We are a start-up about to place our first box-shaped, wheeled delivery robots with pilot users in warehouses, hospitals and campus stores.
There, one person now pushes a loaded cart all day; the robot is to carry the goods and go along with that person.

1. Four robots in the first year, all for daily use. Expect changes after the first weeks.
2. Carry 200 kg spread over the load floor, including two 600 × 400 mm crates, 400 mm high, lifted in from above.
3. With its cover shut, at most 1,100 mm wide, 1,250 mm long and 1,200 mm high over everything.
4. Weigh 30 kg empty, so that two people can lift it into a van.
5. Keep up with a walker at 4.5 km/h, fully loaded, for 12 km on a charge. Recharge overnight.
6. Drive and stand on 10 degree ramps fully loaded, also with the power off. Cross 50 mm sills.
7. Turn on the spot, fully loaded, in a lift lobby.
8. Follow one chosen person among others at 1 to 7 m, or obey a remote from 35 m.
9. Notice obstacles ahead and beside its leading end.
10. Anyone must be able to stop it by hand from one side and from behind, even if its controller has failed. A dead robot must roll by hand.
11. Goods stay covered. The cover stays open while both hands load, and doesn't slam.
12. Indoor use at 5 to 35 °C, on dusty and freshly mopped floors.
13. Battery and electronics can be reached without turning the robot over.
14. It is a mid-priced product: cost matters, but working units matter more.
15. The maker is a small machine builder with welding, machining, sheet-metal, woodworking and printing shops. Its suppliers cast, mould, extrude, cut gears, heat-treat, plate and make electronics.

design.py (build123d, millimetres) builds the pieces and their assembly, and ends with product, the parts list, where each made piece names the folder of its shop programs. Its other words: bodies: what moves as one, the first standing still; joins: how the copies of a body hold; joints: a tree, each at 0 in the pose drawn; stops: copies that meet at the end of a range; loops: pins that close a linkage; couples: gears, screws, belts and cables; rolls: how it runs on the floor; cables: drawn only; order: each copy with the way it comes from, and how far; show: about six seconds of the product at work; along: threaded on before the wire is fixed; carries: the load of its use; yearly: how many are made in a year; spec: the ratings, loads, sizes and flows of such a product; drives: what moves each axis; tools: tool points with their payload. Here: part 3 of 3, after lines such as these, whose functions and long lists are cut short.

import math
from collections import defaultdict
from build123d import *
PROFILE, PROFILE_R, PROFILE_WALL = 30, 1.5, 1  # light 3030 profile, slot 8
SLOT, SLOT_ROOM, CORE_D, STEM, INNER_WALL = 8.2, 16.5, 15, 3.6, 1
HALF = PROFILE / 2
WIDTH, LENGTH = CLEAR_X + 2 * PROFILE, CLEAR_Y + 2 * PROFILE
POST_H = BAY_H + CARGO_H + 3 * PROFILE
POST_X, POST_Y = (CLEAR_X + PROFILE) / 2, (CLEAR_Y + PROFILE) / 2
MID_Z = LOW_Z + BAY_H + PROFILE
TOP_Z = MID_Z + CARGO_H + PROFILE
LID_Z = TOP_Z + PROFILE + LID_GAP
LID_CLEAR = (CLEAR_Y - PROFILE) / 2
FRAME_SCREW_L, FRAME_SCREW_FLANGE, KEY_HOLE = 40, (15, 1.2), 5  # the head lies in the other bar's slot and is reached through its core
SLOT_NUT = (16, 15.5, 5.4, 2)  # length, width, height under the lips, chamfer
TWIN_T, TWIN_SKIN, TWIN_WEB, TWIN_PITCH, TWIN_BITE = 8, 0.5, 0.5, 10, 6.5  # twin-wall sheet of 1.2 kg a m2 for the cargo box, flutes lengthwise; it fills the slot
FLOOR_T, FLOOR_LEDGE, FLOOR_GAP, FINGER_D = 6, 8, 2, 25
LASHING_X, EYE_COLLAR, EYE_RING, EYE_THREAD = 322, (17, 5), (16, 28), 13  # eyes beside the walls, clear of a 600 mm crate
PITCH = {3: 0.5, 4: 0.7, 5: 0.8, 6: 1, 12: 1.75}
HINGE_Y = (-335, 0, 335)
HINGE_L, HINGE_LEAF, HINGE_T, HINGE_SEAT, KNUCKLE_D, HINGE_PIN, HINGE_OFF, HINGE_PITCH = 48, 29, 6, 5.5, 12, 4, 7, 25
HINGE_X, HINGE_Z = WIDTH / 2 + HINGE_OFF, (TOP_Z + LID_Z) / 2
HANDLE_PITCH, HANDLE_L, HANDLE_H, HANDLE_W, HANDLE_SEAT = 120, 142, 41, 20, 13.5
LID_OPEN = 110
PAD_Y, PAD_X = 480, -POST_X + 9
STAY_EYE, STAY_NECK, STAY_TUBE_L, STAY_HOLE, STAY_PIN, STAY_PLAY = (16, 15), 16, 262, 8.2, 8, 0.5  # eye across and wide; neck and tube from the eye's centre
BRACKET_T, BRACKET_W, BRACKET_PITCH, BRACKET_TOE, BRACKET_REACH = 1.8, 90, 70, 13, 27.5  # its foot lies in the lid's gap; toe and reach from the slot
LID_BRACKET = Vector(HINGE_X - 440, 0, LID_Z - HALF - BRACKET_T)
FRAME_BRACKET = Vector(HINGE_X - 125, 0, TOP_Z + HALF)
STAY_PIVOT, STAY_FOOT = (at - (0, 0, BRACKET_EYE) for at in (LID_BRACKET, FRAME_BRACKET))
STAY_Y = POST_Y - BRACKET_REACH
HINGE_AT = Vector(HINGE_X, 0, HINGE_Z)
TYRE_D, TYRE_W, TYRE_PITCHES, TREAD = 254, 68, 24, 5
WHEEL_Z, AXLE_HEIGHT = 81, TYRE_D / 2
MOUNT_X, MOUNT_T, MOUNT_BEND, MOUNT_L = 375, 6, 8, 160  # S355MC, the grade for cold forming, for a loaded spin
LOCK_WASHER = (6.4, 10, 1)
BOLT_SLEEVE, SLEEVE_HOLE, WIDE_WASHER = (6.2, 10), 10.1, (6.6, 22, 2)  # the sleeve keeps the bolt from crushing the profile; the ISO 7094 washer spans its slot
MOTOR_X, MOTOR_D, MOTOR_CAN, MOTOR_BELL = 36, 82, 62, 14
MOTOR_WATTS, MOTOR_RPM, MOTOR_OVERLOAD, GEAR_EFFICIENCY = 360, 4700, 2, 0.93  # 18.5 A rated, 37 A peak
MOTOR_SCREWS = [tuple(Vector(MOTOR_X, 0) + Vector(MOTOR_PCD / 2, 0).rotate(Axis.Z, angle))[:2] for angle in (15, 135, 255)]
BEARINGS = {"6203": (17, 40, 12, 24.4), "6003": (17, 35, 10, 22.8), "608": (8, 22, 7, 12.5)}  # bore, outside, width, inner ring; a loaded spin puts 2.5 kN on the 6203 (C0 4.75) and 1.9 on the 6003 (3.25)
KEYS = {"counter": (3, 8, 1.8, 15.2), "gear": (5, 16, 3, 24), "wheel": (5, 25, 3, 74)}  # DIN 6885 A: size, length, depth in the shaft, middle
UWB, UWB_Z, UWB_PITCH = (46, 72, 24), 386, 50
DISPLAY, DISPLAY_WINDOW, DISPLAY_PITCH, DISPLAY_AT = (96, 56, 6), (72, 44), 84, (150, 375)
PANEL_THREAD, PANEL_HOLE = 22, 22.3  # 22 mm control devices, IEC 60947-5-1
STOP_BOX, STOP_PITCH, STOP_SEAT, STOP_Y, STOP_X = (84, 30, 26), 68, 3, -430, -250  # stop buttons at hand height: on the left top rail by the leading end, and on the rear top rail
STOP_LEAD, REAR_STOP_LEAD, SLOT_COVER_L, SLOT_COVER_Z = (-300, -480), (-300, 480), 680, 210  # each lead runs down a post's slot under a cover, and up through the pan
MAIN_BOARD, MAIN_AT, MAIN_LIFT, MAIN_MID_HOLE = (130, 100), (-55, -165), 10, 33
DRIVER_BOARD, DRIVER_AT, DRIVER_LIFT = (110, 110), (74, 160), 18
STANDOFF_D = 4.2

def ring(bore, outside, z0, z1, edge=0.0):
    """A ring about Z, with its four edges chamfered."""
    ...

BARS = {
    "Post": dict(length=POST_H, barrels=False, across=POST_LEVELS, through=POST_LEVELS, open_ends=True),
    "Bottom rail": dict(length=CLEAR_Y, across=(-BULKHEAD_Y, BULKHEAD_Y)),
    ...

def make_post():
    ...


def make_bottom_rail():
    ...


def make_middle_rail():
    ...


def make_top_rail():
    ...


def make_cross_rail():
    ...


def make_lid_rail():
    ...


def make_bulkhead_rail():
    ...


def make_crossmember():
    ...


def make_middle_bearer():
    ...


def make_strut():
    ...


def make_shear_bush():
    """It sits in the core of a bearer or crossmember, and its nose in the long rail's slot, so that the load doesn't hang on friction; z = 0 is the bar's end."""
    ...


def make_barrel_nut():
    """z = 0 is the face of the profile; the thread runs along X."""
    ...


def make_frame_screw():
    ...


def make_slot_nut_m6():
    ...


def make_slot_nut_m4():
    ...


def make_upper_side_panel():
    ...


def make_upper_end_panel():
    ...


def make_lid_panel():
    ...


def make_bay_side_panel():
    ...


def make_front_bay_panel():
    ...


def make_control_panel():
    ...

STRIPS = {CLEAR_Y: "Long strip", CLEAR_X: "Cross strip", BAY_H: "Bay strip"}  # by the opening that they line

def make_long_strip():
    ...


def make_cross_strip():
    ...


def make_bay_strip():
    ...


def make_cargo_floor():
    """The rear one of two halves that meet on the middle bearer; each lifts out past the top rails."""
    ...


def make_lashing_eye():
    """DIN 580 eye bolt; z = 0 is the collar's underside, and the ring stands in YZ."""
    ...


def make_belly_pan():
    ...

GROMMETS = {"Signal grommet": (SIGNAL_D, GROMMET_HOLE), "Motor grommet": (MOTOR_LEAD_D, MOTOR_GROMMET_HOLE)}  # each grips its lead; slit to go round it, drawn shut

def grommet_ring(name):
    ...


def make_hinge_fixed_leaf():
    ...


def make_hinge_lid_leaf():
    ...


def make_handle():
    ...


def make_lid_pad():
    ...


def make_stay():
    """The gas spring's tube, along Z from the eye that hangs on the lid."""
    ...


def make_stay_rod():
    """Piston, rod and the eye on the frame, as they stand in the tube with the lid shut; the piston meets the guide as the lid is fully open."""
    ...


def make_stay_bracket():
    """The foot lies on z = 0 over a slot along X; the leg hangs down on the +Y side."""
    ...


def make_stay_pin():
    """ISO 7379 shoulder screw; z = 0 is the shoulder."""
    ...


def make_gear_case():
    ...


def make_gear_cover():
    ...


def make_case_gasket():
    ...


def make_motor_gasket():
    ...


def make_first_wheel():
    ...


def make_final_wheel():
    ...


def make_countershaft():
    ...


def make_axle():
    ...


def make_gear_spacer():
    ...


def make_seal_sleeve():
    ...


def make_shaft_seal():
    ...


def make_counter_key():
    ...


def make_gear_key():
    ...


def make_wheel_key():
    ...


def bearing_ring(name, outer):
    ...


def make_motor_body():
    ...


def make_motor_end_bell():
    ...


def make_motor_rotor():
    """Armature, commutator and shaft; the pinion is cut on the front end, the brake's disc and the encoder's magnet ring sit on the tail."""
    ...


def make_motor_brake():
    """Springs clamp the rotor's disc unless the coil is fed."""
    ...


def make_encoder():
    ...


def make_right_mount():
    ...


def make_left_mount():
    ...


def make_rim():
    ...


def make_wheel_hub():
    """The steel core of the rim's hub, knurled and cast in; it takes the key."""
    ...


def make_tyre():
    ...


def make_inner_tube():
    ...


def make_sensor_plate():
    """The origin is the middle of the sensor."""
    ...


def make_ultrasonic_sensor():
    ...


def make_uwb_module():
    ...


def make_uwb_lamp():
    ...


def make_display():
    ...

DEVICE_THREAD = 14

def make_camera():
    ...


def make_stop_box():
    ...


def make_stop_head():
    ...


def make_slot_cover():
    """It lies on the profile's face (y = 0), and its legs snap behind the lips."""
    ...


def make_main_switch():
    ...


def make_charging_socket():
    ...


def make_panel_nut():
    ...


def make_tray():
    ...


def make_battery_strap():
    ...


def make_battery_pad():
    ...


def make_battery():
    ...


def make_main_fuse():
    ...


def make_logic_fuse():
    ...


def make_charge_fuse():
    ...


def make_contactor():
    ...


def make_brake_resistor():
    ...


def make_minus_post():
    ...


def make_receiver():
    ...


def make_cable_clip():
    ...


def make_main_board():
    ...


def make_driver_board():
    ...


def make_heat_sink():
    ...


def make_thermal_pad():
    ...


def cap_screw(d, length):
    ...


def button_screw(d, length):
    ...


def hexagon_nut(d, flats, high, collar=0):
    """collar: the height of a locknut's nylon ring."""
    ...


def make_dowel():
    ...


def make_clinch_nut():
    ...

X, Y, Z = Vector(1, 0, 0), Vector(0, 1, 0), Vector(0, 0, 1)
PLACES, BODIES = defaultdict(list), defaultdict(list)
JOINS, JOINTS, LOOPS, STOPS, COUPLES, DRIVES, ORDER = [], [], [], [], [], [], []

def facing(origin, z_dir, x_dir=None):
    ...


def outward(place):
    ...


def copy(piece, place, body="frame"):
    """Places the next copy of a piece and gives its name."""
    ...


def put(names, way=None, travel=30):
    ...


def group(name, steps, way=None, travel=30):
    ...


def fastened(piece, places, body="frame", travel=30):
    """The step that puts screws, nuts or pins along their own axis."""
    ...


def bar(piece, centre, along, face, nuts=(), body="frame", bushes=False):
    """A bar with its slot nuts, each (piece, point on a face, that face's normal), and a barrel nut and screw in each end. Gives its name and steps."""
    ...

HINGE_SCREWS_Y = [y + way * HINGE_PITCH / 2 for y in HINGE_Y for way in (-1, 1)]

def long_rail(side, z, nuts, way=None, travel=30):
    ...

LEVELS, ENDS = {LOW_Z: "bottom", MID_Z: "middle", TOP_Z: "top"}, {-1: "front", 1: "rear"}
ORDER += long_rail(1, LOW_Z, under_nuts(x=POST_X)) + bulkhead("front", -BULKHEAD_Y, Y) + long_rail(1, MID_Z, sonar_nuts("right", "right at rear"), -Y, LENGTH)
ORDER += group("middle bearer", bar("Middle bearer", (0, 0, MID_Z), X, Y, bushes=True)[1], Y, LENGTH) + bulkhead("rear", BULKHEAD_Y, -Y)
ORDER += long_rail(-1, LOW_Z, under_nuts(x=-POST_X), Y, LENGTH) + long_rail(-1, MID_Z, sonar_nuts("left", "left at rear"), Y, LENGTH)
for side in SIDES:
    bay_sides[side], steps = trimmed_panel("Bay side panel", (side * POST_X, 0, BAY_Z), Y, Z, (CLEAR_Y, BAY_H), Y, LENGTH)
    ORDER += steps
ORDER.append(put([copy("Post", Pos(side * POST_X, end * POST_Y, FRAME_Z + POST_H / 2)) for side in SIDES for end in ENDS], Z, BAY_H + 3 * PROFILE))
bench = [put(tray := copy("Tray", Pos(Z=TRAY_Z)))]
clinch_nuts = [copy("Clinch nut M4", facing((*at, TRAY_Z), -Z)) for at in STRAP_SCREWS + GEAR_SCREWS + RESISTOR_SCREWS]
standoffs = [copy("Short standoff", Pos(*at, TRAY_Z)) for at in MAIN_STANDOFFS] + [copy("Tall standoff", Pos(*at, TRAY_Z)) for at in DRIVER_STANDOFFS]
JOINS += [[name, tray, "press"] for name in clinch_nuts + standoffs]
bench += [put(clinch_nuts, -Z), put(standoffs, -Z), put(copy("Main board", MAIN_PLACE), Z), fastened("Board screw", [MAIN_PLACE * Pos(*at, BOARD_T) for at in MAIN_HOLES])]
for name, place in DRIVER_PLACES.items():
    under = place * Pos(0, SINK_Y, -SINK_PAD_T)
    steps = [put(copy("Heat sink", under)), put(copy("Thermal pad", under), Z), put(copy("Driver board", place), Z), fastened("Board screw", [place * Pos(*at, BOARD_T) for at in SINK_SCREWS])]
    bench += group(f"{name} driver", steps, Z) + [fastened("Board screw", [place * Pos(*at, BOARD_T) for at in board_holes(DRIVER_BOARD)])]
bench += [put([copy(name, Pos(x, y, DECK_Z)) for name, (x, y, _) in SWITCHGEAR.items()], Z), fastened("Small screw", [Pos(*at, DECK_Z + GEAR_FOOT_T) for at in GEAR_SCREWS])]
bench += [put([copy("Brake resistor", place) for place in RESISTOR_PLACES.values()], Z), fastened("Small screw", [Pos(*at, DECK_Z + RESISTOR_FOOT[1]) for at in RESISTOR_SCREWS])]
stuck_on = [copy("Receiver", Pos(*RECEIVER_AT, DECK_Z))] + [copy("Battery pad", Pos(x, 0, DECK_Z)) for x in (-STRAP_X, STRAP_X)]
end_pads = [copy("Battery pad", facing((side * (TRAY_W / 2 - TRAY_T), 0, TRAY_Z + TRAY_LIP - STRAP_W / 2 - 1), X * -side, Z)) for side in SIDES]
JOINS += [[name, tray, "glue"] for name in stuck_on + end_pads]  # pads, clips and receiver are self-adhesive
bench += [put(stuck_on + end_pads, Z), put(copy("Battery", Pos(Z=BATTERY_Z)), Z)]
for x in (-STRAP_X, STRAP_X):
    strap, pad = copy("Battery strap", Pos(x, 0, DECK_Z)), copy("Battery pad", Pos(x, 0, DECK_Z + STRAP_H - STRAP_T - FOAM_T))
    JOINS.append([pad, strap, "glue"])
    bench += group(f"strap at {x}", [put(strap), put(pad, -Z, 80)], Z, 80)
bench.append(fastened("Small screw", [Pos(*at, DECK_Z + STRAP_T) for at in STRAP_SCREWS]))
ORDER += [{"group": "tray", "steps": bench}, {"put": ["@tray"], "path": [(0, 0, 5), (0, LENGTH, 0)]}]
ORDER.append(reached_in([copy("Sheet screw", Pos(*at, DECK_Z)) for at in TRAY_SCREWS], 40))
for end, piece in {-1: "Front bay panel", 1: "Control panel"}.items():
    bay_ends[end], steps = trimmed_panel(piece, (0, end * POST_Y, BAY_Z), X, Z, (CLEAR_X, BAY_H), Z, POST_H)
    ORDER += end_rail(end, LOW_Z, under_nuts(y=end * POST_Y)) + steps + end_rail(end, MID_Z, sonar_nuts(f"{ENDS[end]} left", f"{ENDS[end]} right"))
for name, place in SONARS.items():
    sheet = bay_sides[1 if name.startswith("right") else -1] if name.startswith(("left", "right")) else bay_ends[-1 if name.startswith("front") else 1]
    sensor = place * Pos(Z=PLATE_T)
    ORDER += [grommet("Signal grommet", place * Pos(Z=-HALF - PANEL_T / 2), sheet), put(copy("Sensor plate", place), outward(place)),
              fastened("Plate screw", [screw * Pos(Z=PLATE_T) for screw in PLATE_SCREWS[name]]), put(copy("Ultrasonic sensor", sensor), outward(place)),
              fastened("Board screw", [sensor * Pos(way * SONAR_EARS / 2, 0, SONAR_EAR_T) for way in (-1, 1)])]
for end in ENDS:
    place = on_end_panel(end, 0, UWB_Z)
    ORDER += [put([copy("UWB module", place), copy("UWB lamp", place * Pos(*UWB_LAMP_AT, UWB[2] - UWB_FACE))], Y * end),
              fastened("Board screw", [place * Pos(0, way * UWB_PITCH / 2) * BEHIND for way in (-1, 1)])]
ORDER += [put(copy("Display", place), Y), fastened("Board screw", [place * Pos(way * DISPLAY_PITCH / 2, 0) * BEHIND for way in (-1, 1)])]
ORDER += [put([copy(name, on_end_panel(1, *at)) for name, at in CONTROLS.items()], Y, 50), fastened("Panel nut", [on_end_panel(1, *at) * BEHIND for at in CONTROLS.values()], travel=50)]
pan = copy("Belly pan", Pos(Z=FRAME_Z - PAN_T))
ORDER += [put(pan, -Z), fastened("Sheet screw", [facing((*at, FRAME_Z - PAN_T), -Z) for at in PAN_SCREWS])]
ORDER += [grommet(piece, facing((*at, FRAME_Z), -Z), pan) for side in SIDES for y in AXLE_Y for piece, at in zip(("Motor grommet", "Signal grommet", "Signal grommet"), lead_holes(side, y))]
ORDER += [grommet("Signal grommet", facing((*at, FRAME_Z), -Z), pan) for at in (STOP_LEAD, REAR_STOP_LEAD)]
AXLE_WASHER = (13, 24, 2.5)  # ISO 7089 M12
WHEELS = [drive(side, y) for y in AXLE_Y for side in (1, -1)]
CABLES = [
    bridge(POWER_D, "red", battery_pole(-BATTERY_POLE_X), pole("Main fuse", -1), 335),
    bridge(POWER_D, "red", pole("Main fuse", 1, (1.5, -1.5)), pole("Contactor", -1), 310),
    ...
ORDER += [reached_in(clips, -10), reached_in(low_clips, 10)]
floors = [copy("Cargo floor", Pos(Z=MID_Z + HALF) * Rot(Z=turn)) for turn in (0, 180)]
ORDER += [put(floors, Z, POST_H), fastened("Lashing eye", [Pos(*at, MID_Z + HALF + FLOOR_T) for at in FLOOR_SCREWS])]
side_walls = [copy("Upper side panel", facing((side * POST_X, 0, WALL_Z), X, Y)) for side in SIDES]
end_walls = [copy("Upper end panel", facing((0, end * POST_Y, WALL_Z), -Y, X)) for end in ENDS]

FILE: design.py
JOINS += [[wall, rail, "rests"] for wall, rail in zip(side_walls + end_walls, ["Middle rail-2", "Middle rail-1", "Cross rail-2", "Cross rail-4"])]
ORDER += [put(side_walls, Z, POST_H), put(end_walls, Z, POST_H)]
STOP_PLACES = {"side": facing((-WIDTH / 2, STOP_Y, TOP_Z), -X, Y), "rear": facing((STOP_X, LENGTH / 2, TOP_Z), Y, X)}
STOP_SCREWS = {name: [place * Pos(way * STOP_PITCH / 2, 0) for way in (-1, 1)] for name, place in STOP_PLACES.items()}


def stop_nuts(name):
    return [("Slot nut M4", screw.position, outward(screw)) for screw in STOP_SCREWS[name]]


def boxed_stop(name, post, cover_place):
    """A stop button on its top rail, and the cover over its lead in that post's slot. Gives the steps."""
    place = STOP_PLACES[name]
    slot_cover = copy("Slot cover", cover_place)
    JOINS.append([slot_cover, post, "snap"])
    return [put([copy("Stop box", place), copy("Stop head", place * Pos(Z=STOP_BOX[2]))], outward(place)),
            fastened("Plate screw", [screw * Pos(Z=STOP_SEAT) for screw in STOP_SCREWS[name]], travel=40), put(slot_cover, outward(place))]


ORDER += long_rail(-1, TOP_Z, stop_nuts("side"), Z, 60)
ORDER += boxed_stop("side", "Post-1", facing((-WIDTH / 2, -POST_Y, SLOT_COVER_Z), Z, -Y))
lid_pads = [copy("Lid pad", facing((PAD_X, y, TOP_Z + HALF), -Z)) for y in (-PAD_Y, PAD_Y)]
JOINS += [[pad, "Top rail-1", "glue"] for pad in lid_pads]
ORDER.append(put(lid_pads, Z))

# ---------------------------------------------------------------- the lid, hinged to the right top rail and stayed to both end ones on the bench
def bracket_screws(bracket, end, lift=0.0):
    return [bracket + (way * BRACKET_PITCH / 2, end * POST_Y, lift) for way in (-1, 1)]


def stay(end):
    """A gas spring between a pin of the lid and a pin of the top end rail, which comes with it; it never dips below that rail. Gives the steps."""
    name, slide, inward = f"{ENDS[end]} stay", f"{ENDS[end]} stay rod", Y * -end
    pivot, foot, along = STAY_PIVOT + Y * end * STAY_Y, STAY_FOOT + Y * end * STAY_Y, (STAY_FOOT - STAY_PIVOT).normalized()
    upper, lower = (facing(at + Y * end * POST_Y, Z, X * -end) for at in (LID_BRACKET, FRAME_BRACKET))
    middle = inward * (STAY_PLAY + STAY_EYE[1] / 2)
    place = facing(pivot + middle, along, Y.cross(along))
    tube, rod, pins = copy("Stay", place, name), copy("Stay rod", place, slide), [copy("Stay pin", facing(pivot, inward), "lid"), copy("Stay pin", facing(foot, inward))]
    steps = [put(copy("Stay bracket", upper, "lid"), -Z), fastened("Bracket screw", [facing(at, -Z) for at in bracket_screws(LID_BRACKET, end)], "lid"),
             put([tube, rod], inward), put(pins[0], inward), fastened("Stay nut", [facing(pivot - inward * BRACKET_T, -inward)], "lid", 12)]
    rail = bar("Cross rail", (0, end * POST_Y, TOP_Z), X, Y * end, [("Slot nut M4", at, Z) for at in bracket_screws(FRAME_BRACKET, end)] + (stop_nuts("rear") if end > 0 else []))[1]
    rail += [put(copy("Stay bracket", lower), Z), fastened("Bracket screw", [Pos(at) for at in bracket_screws(FRAME_BRACKET, end, BRACKET_T)])]
    steps += group(f"{ENDS[end]} top rail", rail, -Z, 60) + [put(copy("Stay nut", facing(foot - inward * BRACKET_T, -inward)), -Z), put(pins[1], inward)]
    JOINTS.extend([{"name": name, "type": "hinge", "on": "lid", "moves": name, "at": pivot + middle, "axis": Y},
                   {"name": slide, "type": "slide", "on": name, "moves": slide, "at": pivot + middle + along * STAY_TUBE_L, "axis": along}])
    LOOPS.append({"between": [slide, "frame"], "at": foot + middle, "axis": Y})
    STOPS.append({"joint": "lid", "at": LID_OPEN, "between": [tube, rod]})
    return steps


HANDLE_SCREWS = [(-POST_X, way * HANDLE_PITCH / 2, LID_Z + HALF) for way in (-1, 1)]
hinge_rail, lid = bar("Lid rail", (POST_X, 0, LID_Z), Y, X, [("Slot nut M6", (WIDTH / 2, y, LID_Z), X) for y in HINGE_SCREWS_Y], "lid")
lid += group("lid crossbar", bar("Cross rail", (0, 0, LID_Z), X, -Z, body="lid")[1], Y, LENGTH)
handle_rail, steps = bar("Lid rail", (-POST_X, 0, LID_Z), Y, X, [("Slot nut M6", at, Z) for at in HANDLE_SCREWS], "lid")
lid += group("handle rail", steps, Y, LENGTH)
for end in ENDS:
    lid.append(put(sheet := copy("Lid panel", Pos(0, end * (LID_CLEAR + PROFILE) / 2, LID_Z - (SLOT - TWIN_T) / 2), "lid"), Y * end, LENGTH))
    JOINS += [[sheet, rail, "rests"] for rail in (hinge_rail, handle_rail)]
    lid += group(f"lid {ENDS[end]} rail", bar("Cross rail", (0, end * POST_Y, LID_Z), X, -Z, [("Slot nut M4", at, -Z) for at in bracket_screws(LID_BRACKET, end, BRACKET_T)], "lid")[1], Y * end, 60)
lid += [put(copy("Handle", Pos(-POST_X, 0, LID_Z + HALF), "lid"), Z), fastened("Handle screw", [Pos(at) * Pos(Z=HANDLE_SEAT) for at in HANDLE_SCREWS], "lid", 50)]
for place in (facing((HINGE_X, y, HINGE_Z), -Y, X) for y in HINGE_Y):
    lid.append(put([copy("Hinge fixed leaf", place), copy("Hinge lid leaf", place, "lid")], X))
lid.append(fastened("Hinge screw", [facing((WIDTH / 2 + HINGE_SEAT, y, LID_Z), X) for y in HINGE_SCREWS_Y], "lid"))
lid += long_rail(1, TOP_Z, [("Slot nut M6", (WIDTH / 2, y, TOP_Z), X) for y in HINGE_SCREWS_Y], -Z, 60)
lid.append(fastened("Hinge screw", [facing((WIDTH / 2 + HINGE_SEAT, y, TOP_Z), X) for y in HINGE_SCREWS_Y]))
# The stays push and brake with 60 N each: the lid stays where it is left from 15 degrees up, and settles on its pads below that.
JOINTS.append({"name": "lid", "type": "hinge", "on": "frame", "moves": "lid", "at": HINGE_AT, "axis": Y, "range": [0, LID_OPEN], "holds_by": ["Stay-1", "Stay rod-1"]})
STOPS.append({"joint": "lid", "at": 0, "between": [handle_rail, lid_pads[0]]})
ORDER += group("lid", lid + stay(-1) + stay(1), Z, 80)
ORDER += boxed_stop("rear", "Post-2", facing((-POST_X, LENGTH / 2, SLOT_COVER_Z), Z, -X))

if __name__ == "__main__":
    def copies(piece, shape):
        return [place * shape for place in PLACES[piece]]

    assembly = Compound(children=[
        *copies("Post", make_post()),  # Post
        *copies("Bottom rail", make_bottom_rail()),  # Bottom rail
        *copies("Middle rail", make_middle_rail()),  # Middle rail
        *copies("Top rail", make_top_rail()),  # Top rail
        *copies("Bulkhead rail", make_bulkhead_rail()),  # Bulkhead rail
        *copies("Crossmember", make_crossmember()),  # Crossmember
        *copies("Middle bearer", make_middle_bearer()),  # Middle bearer
        *copies("Cross rail", make_cross_rail()),  # Cross rail
        *copies("Lid rail", make_lid_rail()),  # Lid rail
        *copies("Strut", make_strut()),  # Strut
        *copies("Shear bush", make_shear_bush()),  # Shear bush
        *copies("Upper side panel", make_upper_side_panel()),  # Upper side panel
        *copies("Upper end panel", make_upper_end_panel()),  # Upper end panel
        *copies("Bay side panel", make_bay_side_panel()),  # Bay side panel
        *copies("Front bay panel", make_front_bay_panel()),  # Front bay panel
        *copies("Control panel", make_control_panel()),  # Control panel
        *copies("Lid panel", make_lid_panel()),  # Lid panel
        *copies("Long strip", make_long_strip()),  # Long strip
        *copies("Cross strip", make_cross_strip()),  # Cross strip
        *copies("Bay strip", make_bay_strip()),  # Bay strip
        *copies("Cargo floor", make_cargo_floor()),  # Cargo floor
        *copies("Belly pan", make_belly_pan()),  # Belly pan
        *copies("Right mount", make_right_mount()),  # Right mount
        *copies("Left mount", make_left_mount()),  # Left mount
        *copies("Gear case", make_gear_case()),  # Gear case
        *copies("Gear cover", make_gear_cover()),  # Gear cover
        *copies("Case gasket", make_case_gasket()),  # Case gasket
        *copies("Motor gasket", make_motor_gasket()),  # Motor gasket
        *copies("Countershaft", make_countershaft()),  # Countershaft
        *copies("First wheel", make_first_wheel()),  # First wheel
        *copies("Final wheel", make_final_wheel()),  # Final wheel
        *copies("Axle", make_axle()),  # Axle
        *copies("Gear spacer", make_gear_spacer()),  # Gear spacer
        *copies("Seal sleeve", make_seal_sleeve()),  # Seal sleeve
        *copies("Sensor plate", make_sensor_plate()),  # Sensor plate
        *copies("Stay bracket", make_stay_bracket()),  # Stay bracket
        *copies("Tray", make_tray()),  # Tray
        *copies("Battery strap", make_battery_strap()),  # Battery strap
        *copies("Battery pad", make_battery_pad()),  # Battery pad
        *copies("Main board", make_main_board()),  # Main board

        *copies("Driver board", make_driver_board()),  # Driver board
        *copies("Heat sink", make_heat_sink()),  # Heat sink
        *copies("Thermal pad", make_thermal_pad()),  # Thermal pad
        *copies("Motor body", make_motor_body()),  # Motor body
        *copies("Motor end bell", make_motor_end_bell()),  # Motor end bell
        *copies("Motor rotor", make_motor_rotor()),  # Motor rotor
        *copies("Motor brake", make_motor_brake()),  # Motor brake
        *copies("Encoder", make_encoder()),  # Encoder
        *copies("Rim", make_rim()),  # Rim
        *copies("Wheel hub", make_wheel_hub()),  # Wheel hub
        *copies("Tyre", make_tyre()),  # Tyre
        *copies("Inner tube", make_inner_tube()),  # Inner tube
        *copies("Shaft seal", make_shaft_seal()),  # Shaft seal
        *copies("Counter key", make_counter_key()),  # Counter key
        *copies("Gear key", make_gear_key()),  # Gear key
        *copies("Wheel key", make_wheel_key()),  # Wheel key
        *copies("Bearing 6003 inner", bearing_ring("6003", outer=False)),  # Bearing 6003 inner
        *copies("Bearing 6003 outer", bearing_ring("6003", outer=True)),  # Bearing 6003 outer
        *copies("Bearing 6203 inner", bearing_ring("6203", outer=False)),  # Bearing 6203 inner
        *copies("Bearing 6203 outer", bearing_ring("6203", outer=True)),  # Bearing 6203 outer
        *copies("Bearing 608 inner", bearing_ring("608", outer=False)),  # Bearing 608 inner
        *copies("Bearing 608 outer", bearing_ring("608", outer=True)),  # Bearing 608 outer
        *copies("Hinge fixed leaf", make_hinge_fixed_leaf()),  # Hinge fixed leaf
        *copies("Hinge lid leaf", make_hinge_lid_leaf()),  # Hinge lid leaf
        *copies("Handle", make_handle()),  # Handle
        *copies("Lid pad", make_lid_pad()),  # Lid pad
        *copies("Stay", make_stay()),  # Stay
        *copies("Stay rod", make_stay_rod()),  # Stay rod
        *copies("Stay pin", make_stay_pin()),  # Stay pin
        *copies("Ultrasonic sensor", make_ultrasonic_sensor()),  # Ultrasonic sensor
        *copies("UWB module", make_uwb_module()),  # UWB module
        *copies("UWB lamp", make_uwb_lamp()),  # UWB lamp
        *copies("Display", make_display()),  # Display
        *copies("Camera", make_camera()),  # Camera
        *copies("Stop box", make_stop_box()),  # Stop box
        *copies("Stop head", make_stop_head()),  # Stop head
        *copies("Slot cover", make_slot_cover()),  # Slot cover
        *copies("Main switch", make_main_switch()),  # Main switch
        *copies("Charging socket", make_charging_socket()),  # Charging socket
        *copies("Panel nut", make_panel_nut()),  # Panel nut
        *copies("Battery", make_battery()),  # Battery
        *copies("Main fuse", make_main_fuse()),  # Main fuse
        *copies("Logic fuse", make_logic_fuse()),  # Logic fuse
        *copies("Charge fuse", make_charge_fuse()),  # Charge fuse
        *copies("Contactor", make_contactor()),  # Contactor
        *copies("Brake resistor", make_brake_resistor()),  # Brake resistor
        *copies("Minus post", make_minus_post()),  # Minus post
        *copies("Receiver", make_receiver()),  # Receiver
        *copies("Signal grommet", grommet_ring("Signal grommet")),  # Signal grommet
        *copies("Motor grommet", grommet_ring("Motor grommet")),  # Motor grommet
        *copies("Cable clip", make_cable_clip()),  # Cable clip
        *copies("Barrel nut", make_barrel_nut()),  # Barrel nut
        *copies("Frame screw", make_frame_screw()),  # Frame screw
        *copies("Slot nut M6", make_slot_nut_m6()),  # Slot nut M6
        *copies("Slot nut M4", make_slot_nut_m4()),  # Slot nut M4
        *copies("Dowel", make_dowel()),  # Dowel
        *copies("Clinch nut M4", make_clinch_nut()),  # Clinch nut M4
        *copies("Lashing eye", make_lashing_eye()),  # Lashing eye
        *copies("Short standoff", ring(3, STANDOFF_D, 0, MAIN_LIFT)),  # Short standoff
        *copies("Tall standoff", ring(3, STANDOFF_D, 0, DRIVER_LIFT)),  # Tall standoff
        *copies("Axle washer", ring(*AXLE_WASHER[:2], 0, AXLE_WASHER[2])),  # Axle washer
        *copies("Axle nut", hexagon_nut(12, 18, 10.8, 3.6)),  # Axle nut
        *copies("Stay nut", hexagon_nut(6, 10, 5.2, 1.8)),  # Stay nut
        *copies("Motor screw", cap_screw(5, 10)),  # Motor screw
        *copies("Case bolt", cap_screw(5, 40)),  # Case bolt
        *copies("Cover screw", cap_screw(4, 30)),  # Cover screw
        *copies("Plate screw", cap_screw(4, 10)),  # Plate screw
        *copies("Hinge screw", cap_screw(6, 12)),  # Hinge screw
        *copies("Handle screw", cap_screw(6, 20)),  # Handle screw
        *copies("Lock washer", ring(*LOCK_WASHER[:2], 0, LOCK_WASHER[2])),  # Lock washer
        *copies("Mount screw", button_screw(6, 14)),  # Mount screw
        *copies("Mount bolt", cap_screw(6, 50)),  # Mount bolt
        *copies("Bolt sleeve", ring(*BOLT_SLEEVE, -PROFILE, 0, 0.3)),  # Bolt sleeve
        *copies("Wide washer", ring(*WIDE_WASHER[:2], 0, WIDE_WASHER[2])),  # Wide washer
        *copies("Mount nut", hexagon_nut(6, 10, 5.2, 1.8)),  # Mount nut
        *copies("Bracket screw", cap_screw(4, 8)),  # Bracket screw
        *copies("Sheet screw", button_screw(6, 8)),  # Sheet screw
        *copies("Small screw", button_screw(4, 8)),  # Small screw
        *copies("Board screw", button_screw(3, 6)),  # Board screw
    ])


def thread(male, d, pitch, start, end):
    return {"male": male, "d": d, "pitch": pitch, "from": start, "to": end}


BLACK_METAL = "#202022 paint"
BLACK_PLASTIC, BRIGHT = "#2b2b2c plastic", "aluminium"
MOTOR = f"DC motor 24 V {MOTOR_WATTS} W {MOTOR_RPM} rpm with case-hardened pinion shaft, thermistor, spring-applied brake 0.5 N m (24 V 5 W, hand release) and Hall encoder"
STAY = "friction gas spring 6/15 with eyes, stroke 200, 60 N push, 60 N brake"
BOXED_STOP = "emergency stop switch in a box for 30 mm profile, latching, NC 24 V 5 A"
WHEEL = "pneumatic wheel 10 inch (254 x 68), aluminium rim with cast-in steel hub, 17 mm keyed bore"
HINGE = "nylon hinge 48 x 58 for 30 mm profile"
UWB_UNIT = "UWB angle-of-arrival anchor module (two antennas, range and bearing) 5 V 1 W, UART, with brass M3 inserts"
BARREL_THREAD = [thread(True, PANEL_THREAD, 1, (0, 0, 0), (0, 0, -DEVICE_THREAD))]
PIECES = {}
for names, material, finish in [
    (BARS, "aluminium 6063-T6", BLACK_METAL),
    (["Shear bush"], "aluminium 6061-T6", BRIGHT),
    (["Upper side panel", "Upper end panel", "Lid panel", "Belly pan"], "PP", BLACK_PLASTIC),
    (["Bay side panel", "Front bay panel"], "ABS", BLACK_PLASTIC),
    (STRIPS.values(), "PP", "black plastic"),
    (["Cargo floor"], "plywood", "birch"),
    (["Right mount", "Left mount"], "structural steel S355", BLACK_METAL),  # zinc plated and passivated black
    (["Sensor plate", "Control panel"], "aluminium 5052-H32", BLACK_METAL),
    (["Tray", "Battery strap"], "aluminium 5052-H32", BRIGHT),
    (["Stay bracket"], "structural steel S355", "zinc steel"),
    (["Gear case", "Gear cover"], "aluminium 6061-T6", BRIGHT),
    (["Countershaft", "First wheel", "Final wheel"], "case-hardening steel 16MnCr5", "steel"),
    (["Axle"], "alloy steel 42CrMo4", "steel"),
    (["Gear spacer"], "free-cutting steel 11SMnPb30", "steel"),
    (["Seal sleeve"], "stainless steel 420", "stainless steel"),
    (["Case gasket", "Motor gasket"], "card", "dark grey paint"),
    (["Battery pad"], "foam", "black rubber"),
    (["Thermal pad"], "silicone", "grey rubber"),
    (["Heat sink"], "aluminium 6063-T6", BRIGHT),
    (["Main board", "Driver board"], "FR4", "green plastic"),
]:
    for name in names:
        PIECES[name] = {"folder": name.lower().replace(" ", "_"), "material": material, "finish": finish}
for name in STRIPS.values():
    PIECES[name]["flexible"] = True
PIECES |= {
    "Motor body": {"bought": MOTOR, "finish": "black paint", "material": "steel", "grams": 680, "threads": [thread(False, 5, 0.8, (x - MOTOR_X, y, 0), (x - MOTOR_X, y, -9)) for x, y in MOTOR_SCREWS]},
    "Motor end bell": {"bought": MOTOR, "finish": BRIGHT, "material": "aluminium", "grams": 90},
    "Motor rotor": {"bought": MOTOR, "finish": "steel", "material": "steel", "grams": 560},
    "Motor brake": {"bought": MOTOR, "finish": "blackened steel", "material": "steel", "grams": 200},
    "Encoder": {"bought": MOTOR, "finish": "black plastic", "material": "ABS", "grams": 15},
    "Rim": {"bought": WHEEL, "finish": BRIGHT, "inside": "black paint", "material": "aluminium", "grams": 370},  # painted black all over, then its outer face is turned bright
    "Wheel hub": {"bought": WHEEL, "finish": "steel", "material": "steel C45", "grams": 90},
    "Tyre": {"bought": WHEEL, "finish": "black rubber", "material": "rubber", "grams": 600},
    "Inner tube": {"bought": WHEEL, "finish": "black rubber", "material": "rubber", "grams": 100},
    "Shaft seal": {"bought": "radial shaft seal 25x35x5 NBR", "finish": "black rubber", "material": "rubber NBR", "grams": 5},
    **{f"{key.capitalize()} key": {"bought": f"parallel key DIN 6885 A {size}x{size}x{length}", "finish": "steel", "material": "steel C45"} for key, (size, length, *_) in KEYS.items()},
    **{f"Bearing {name} {part}": {"bought": f"BEARING {name}"} for name in BEARINGS for part in ("inner", "outer")},
    "Hinge fixed leaf": {"bought": HINGE, "finish": "black plastic", "material": "PA6-GF30", "grams": 15},
    "Hinge lid leaf": {"bought": HINGE, "finish": "black plastic", "material": "PA6-GF30", "grams": 10},
    "Handle": {"bought": "nylon bow handle, 120 mm centres", "finish": "black plastic", "material": "PA6-GF30", "grams": 45},
    "Lid pad": {"bought": "FOOT 8x2"},
    "Stay": {"bought": STAY, "finish": "black paint", "material": "steel", "grams": 95},
    "Stay rod": {"bought": STAY, "finish": "chrome", "material": "steel", "grams": 65},
    "Stay pin": {"bought": "shoulder screw ISO 7379 8x16 M6", "finish": "blackened steel", "material": "steel", "threads": [thread(True, 6, 1, (0, 0, 0), (0, 0, -11))]},
    "Lashing eye": {"bought": "eye bolt DIN 580 M6", "finish": "zinc steel", "material": "steel", "threads": [thread(True, 6, 1, (0, 0, 0), (0, 0, -EYE_THREAD))]},
    "Ultrasonic sensor": {"bought": "ultrasonic range sensor 5 V 0.1 W, RS485", "finish": "black plastic", "material": "ABS", "grams": 15},
    "UWB module": {"bought": UWB_UNIT, "finish": "black plastic", "material": "ABS", "grams": 55, "threads": [thread(False, 3, 0.5, (0, way * UWB_PITCH / 2, 0), (0, way * UWB_PITCH / 2, 7)) for way in (-1, 1)]},
    "UWB lamp": {"bought": UWB_UNIT, "finish": "#3070ff plastic", "material": "PC", "grams": 0.1},
    "Display": {"bought": "OLED display module 2.4 inch 5 V 0.5 W, I2C, with brass M3 inserts", "finish": "black plastic", "material": "ABS", "grams": 45,
                "threads": [thread(False, 3, 0.5, (way * DISPLAY_PITCH / 2, 0, 0), (way * DISPLAY_PITCH / 2, 0, DISPLAY[2] - 0.8)) for way in (-1, 1)]},
    "Camera": {"bought": "panel camera 1080p 5 V 2 W with recorder and Wi-Fi", "finish": "black plastic", "material": "ABS", "grams": 35, "threads": BARREL_THREAD},
    "Stop box": {"bought": BOXED_STOP, "finish": "yellow plastic", "material": "PP", "grams": 55},
    "Stop head": {"bought": BOXED_STOP, "finish": "red plastic", "material": "PA6", "grams": 10},
    "Slot cover": {"bought": "snap-in cover strip for slot 8", "finish": "black plastic", "material": "PP", "flexible": True},
    "Main switch": {"bought": "rotary main switch 22 mm, 24 V 10 A", "finish": "black plastic", "material": "PA6", "grams": 35, "threads": BARREL_THREAD},
    "Charging socket": {"bought": "keyed charging socket 22 mm, 3 sunk contacts, 30 V 10 A", "finish": "chrome", "material": "zinc", "grams": 25, "threads": BARREL_THREAD},
    "Panel nut": {"bought": "panel nut M22x1", "finish": "zinc steel", "material": "brass", "grams": 7, "threads": [thread(False, PANEL_THREAD, 1, (0, 0, 0), (0, 0, 4))]},
    "Battery": {"bought": "lithium-ion battery pack 24 V 20 Ah with 50 A BMS protection and thermistor", "finish": "blue plastic", "material": "ABS", "grams": 2600},
    "Main fuse": {"bought": "MIDI fuse 32 V 50 A in its holder", "finish": "black plastic", "material": "PA6-GF30", "grams": 35},
    "Logic fuse": {"bought": "blade fuse 32 V 3 A in its holder", "finish": "black plastic", "material": "PA6-GF30", "grams": 12},
    "Charge fuse": {"bought": "blade fuse 32 V 7.5 A in its holder", "finish": "black plastic", "material": "PA6-GF30", "grams": 12},
    "Contactor": {"bought": "DC contactor relay 100 A, coil 24 V 3 W", "finish": "black plastic", "material": "PA6-GF30", "grams": 130},
    "Brake resistor": {"bought": "aluminium-clad resistor 3.3 ohm 100 W with thermal cut-out", "finish": BRIGHT, "material": "aluminium", "grams": 120},
    "Minus post": {"bought": "insulated terminal post M6, 100 A", "finish": "black plastic", "material": "PA6-GF30", "grams": 25},
    "Receiver": {"bought": "remote control receiver 2.4 GHz 5 V 0.2 W, self-adhesive", "finish": "black plastic", "material": "ABS", "grams": 8},
    **{name: {"bought": f"slit cable grommet {bore} x {seat}", "finish": "black rubber", "material": "rubber"} for name, (bore, seat) in GROMMETS.items()},
    "Cable clip": {"bought": "self-adhesive cable clip for 5 mm", "finish": "black plastic", "material": "PA6"},
    "Barrel nut": {"bought": "barrel nut M6, 12 across, with hexagon socket", "finish": "zinc steel", "material": "zinc", "threads": [thread(False, 6, 1, (-5, 0, -HALF), (5, 0, -HALF))]},
    # Screws in metal that have no locknut or lock washer go in with medium threadlocker, which is not listed as a join
    "Frame screw": {"bought": "connector bolt M6x40, 15 mm flanged head with hexagon socket", "finish": "blackened steel", "material": "steel", "threads": [thread(True, 6, 1, (0, 0, 0), (0, 0, -FRAME_SCREW_L))]},
    **{f"Slot nut M{d}": {"bought": f"T-slot nut M{d} with spring ball, slot 8", "finish": "zinc steel", "material": "steel",
                          "threads": [thread(False, d, PITCH[d], (0, 0, -0.4), (0, 0, -PROFILE_WALL - SLOT_NUT[2]))]} for d in (4, 6)},
    "Lock washer": {"bought": "ribbed lock washer M6, 6.4 x 10 x 1", "finish": "blackened steel", "material": "spring steel"},
    "Bolt sleeve": {"bought": "spacer sleeve 6.2 x 10 x 30", "finish": BRIGHT, "material": "aluminium"},
    "Wide washer": {"bought": "washer ISO 7094, 6.6 x 22 x 2", "finish": "zinc steel", "material": "steel"},
    "Plate screw": {"bought": "ISO4762 M4x10", "finish": "blackened steel"},
    "Hinge screw": {"bought": "ISO4762 M6x12", "finish": "blackened steel"},
    "Handle screw": {"bought": "ISO4762 M6x20", "finish": "blackened steel"},
    **{name: {"bought": size} for name, size in {
        "Dowel": "ISO2338 4x10", "Clinch nut M4": "CLINCH M4", "Short standoff": "STANDOFF M3x10", "Tall standoff": "STANDOFF M3x18", "Axle washer": "ISO7089 M12",
        "Axle nut": "ISO7040 M12", "Stay nut": "ISO7040 M6", "Mount nut": "ISO7040 M6", "Mount bolt": "ISO4762 M6x50", "Motor screw": "ISO4762 M5x10", "Case bolt": "ISO4762 M5x40",
        "Cover screw": "ISO4762 M4x30", "Mount screw": "ISO7380 M6x14", "Bracket screw": "ISO4762 M4x8", "Sheet screw": "ISO7380 M6x8", "Small screw": "ISO7380 M4x8",
        "Board screw": "ISO7380 M3x6"}.items()},
}
PAYLOAD_KG = 200

product = {
    "name": "Follow-me cargo robot",
    "yearly": 4,
    "pieces": PIECES,
    "bodies": {"frame": [], **{body: names for body, names in BODIES.items() if body != "frame"}},
    "joins": JOINS,
    "joints": JOINTS,
    "loops": LOOPS,
    "stops": STOPS,
    "couples": COUPLES,
    "drives": DRIVES,
    "rolls": {"along": [0, -1, 0], "wheels": WHEELS},
    "tools": [{"on": floors[0], "at": (0, 0, MID_Z + HALF + FLOOR_T), "payload_kg": PAYLOAD_KG}],  # the payload is spread over both halves of the floor
    "carries": [{"on": floors, "newtons": round(PAYLOAD_KG * 9.81)}],
    # Drive rail: battery 24 V (29.4 V full), 50 A fuse, contactor, 6 mm2 leads and XT60 plugs to both driver boards; minus returns over the post.
    #   Each of the four motors: its own MOSFET bridge, 18.5 A rated and 37 A peak, by a 2 x 2.5 mm2 lead with an XT60 plug.
    #   A shunt in each motor's line is read both ways. The firmware holds the battery's current under 45 A and service braking to 0.2 g, and eases off a hot motor.
    #   Braking charges the pack up to 30 V; there each driver's chopper lays its resistor on the rail (9 A, 270 W, two 1.5 mm2 wires, XT30), and the firmware halves the speed.
    #   At 32 V, as when the pack's guard and a resistor's cut-out have both opened, a comparator shuts the bridges and drops the brakes.
    # Logic rail: 24 V from the 3 A fuse through the main switch to the main board, 1.6 A. Charging: rear socket, 7.5 A fuse, the pack's own charge port, 29.4 V 5 A.
    # Stop rail: 24 V from the logic rail through both stop buttons in series (a two-core lead each), 1 A. It alone feeds the contactor's coil (0.13 A, two-core lead),
    #   the gates' 12 V, the four brakes (0.2 A each, a two-core lead from its driver) and the precharge; so either button cuts the drives twice over and sets the brakes.
    #   Precharge: a diode and 100 ohm on each driver fill its capacitors in 0.5 s. The controller reads the drive rail: it closes the contactor at 90%, and takes a rail that stays up for a welded contact.
    # 5 V rail: step-down on the main board, 3 A. Eight ultrasonic sensors (RS485, a TVS array at each socket), two UWB modules (UART), display (I2C): a four-core lead each; receiver: three cores; camera: two.
    # 3.3 V rail: regulator on the main board, 0.8 A. Controller, inertial unit, and four encoders on its timers by a five-core lead each, with the motor's thermistor.
    # 12 V rail: regulator on each driver board, 0.1 A, for the gates. Stop rail, pulses, enable, brake signal, motor currents, rail voltage and temperature: a twelve-core lead to each driver.
    "cables": CABLES,
    "order": ORDER,
    "show": [{"move": {"roll": 800}, "seconds": 2}, {"move": {"lid": LID_OPEN}, "seconds": 1.5}, {"move": {"lid": 0}, "seconds": 1.2}, {"move": {"roll": 0}, "seconds": 2}],
    # The watts are the battery's 45 A, which the four motors share.
    "spec": {"grams": 30000, "volts": 24, "watts": 1080, "size": [2 * (MOUNT_X + WHEEL_Z) + TYRE_W, None, LID_Z + HALF + HANDLE_H],
             "loads": [{"joint": drive["joint"], "newton_metres": drive["peak"]} for drive in DRIVES]},
}
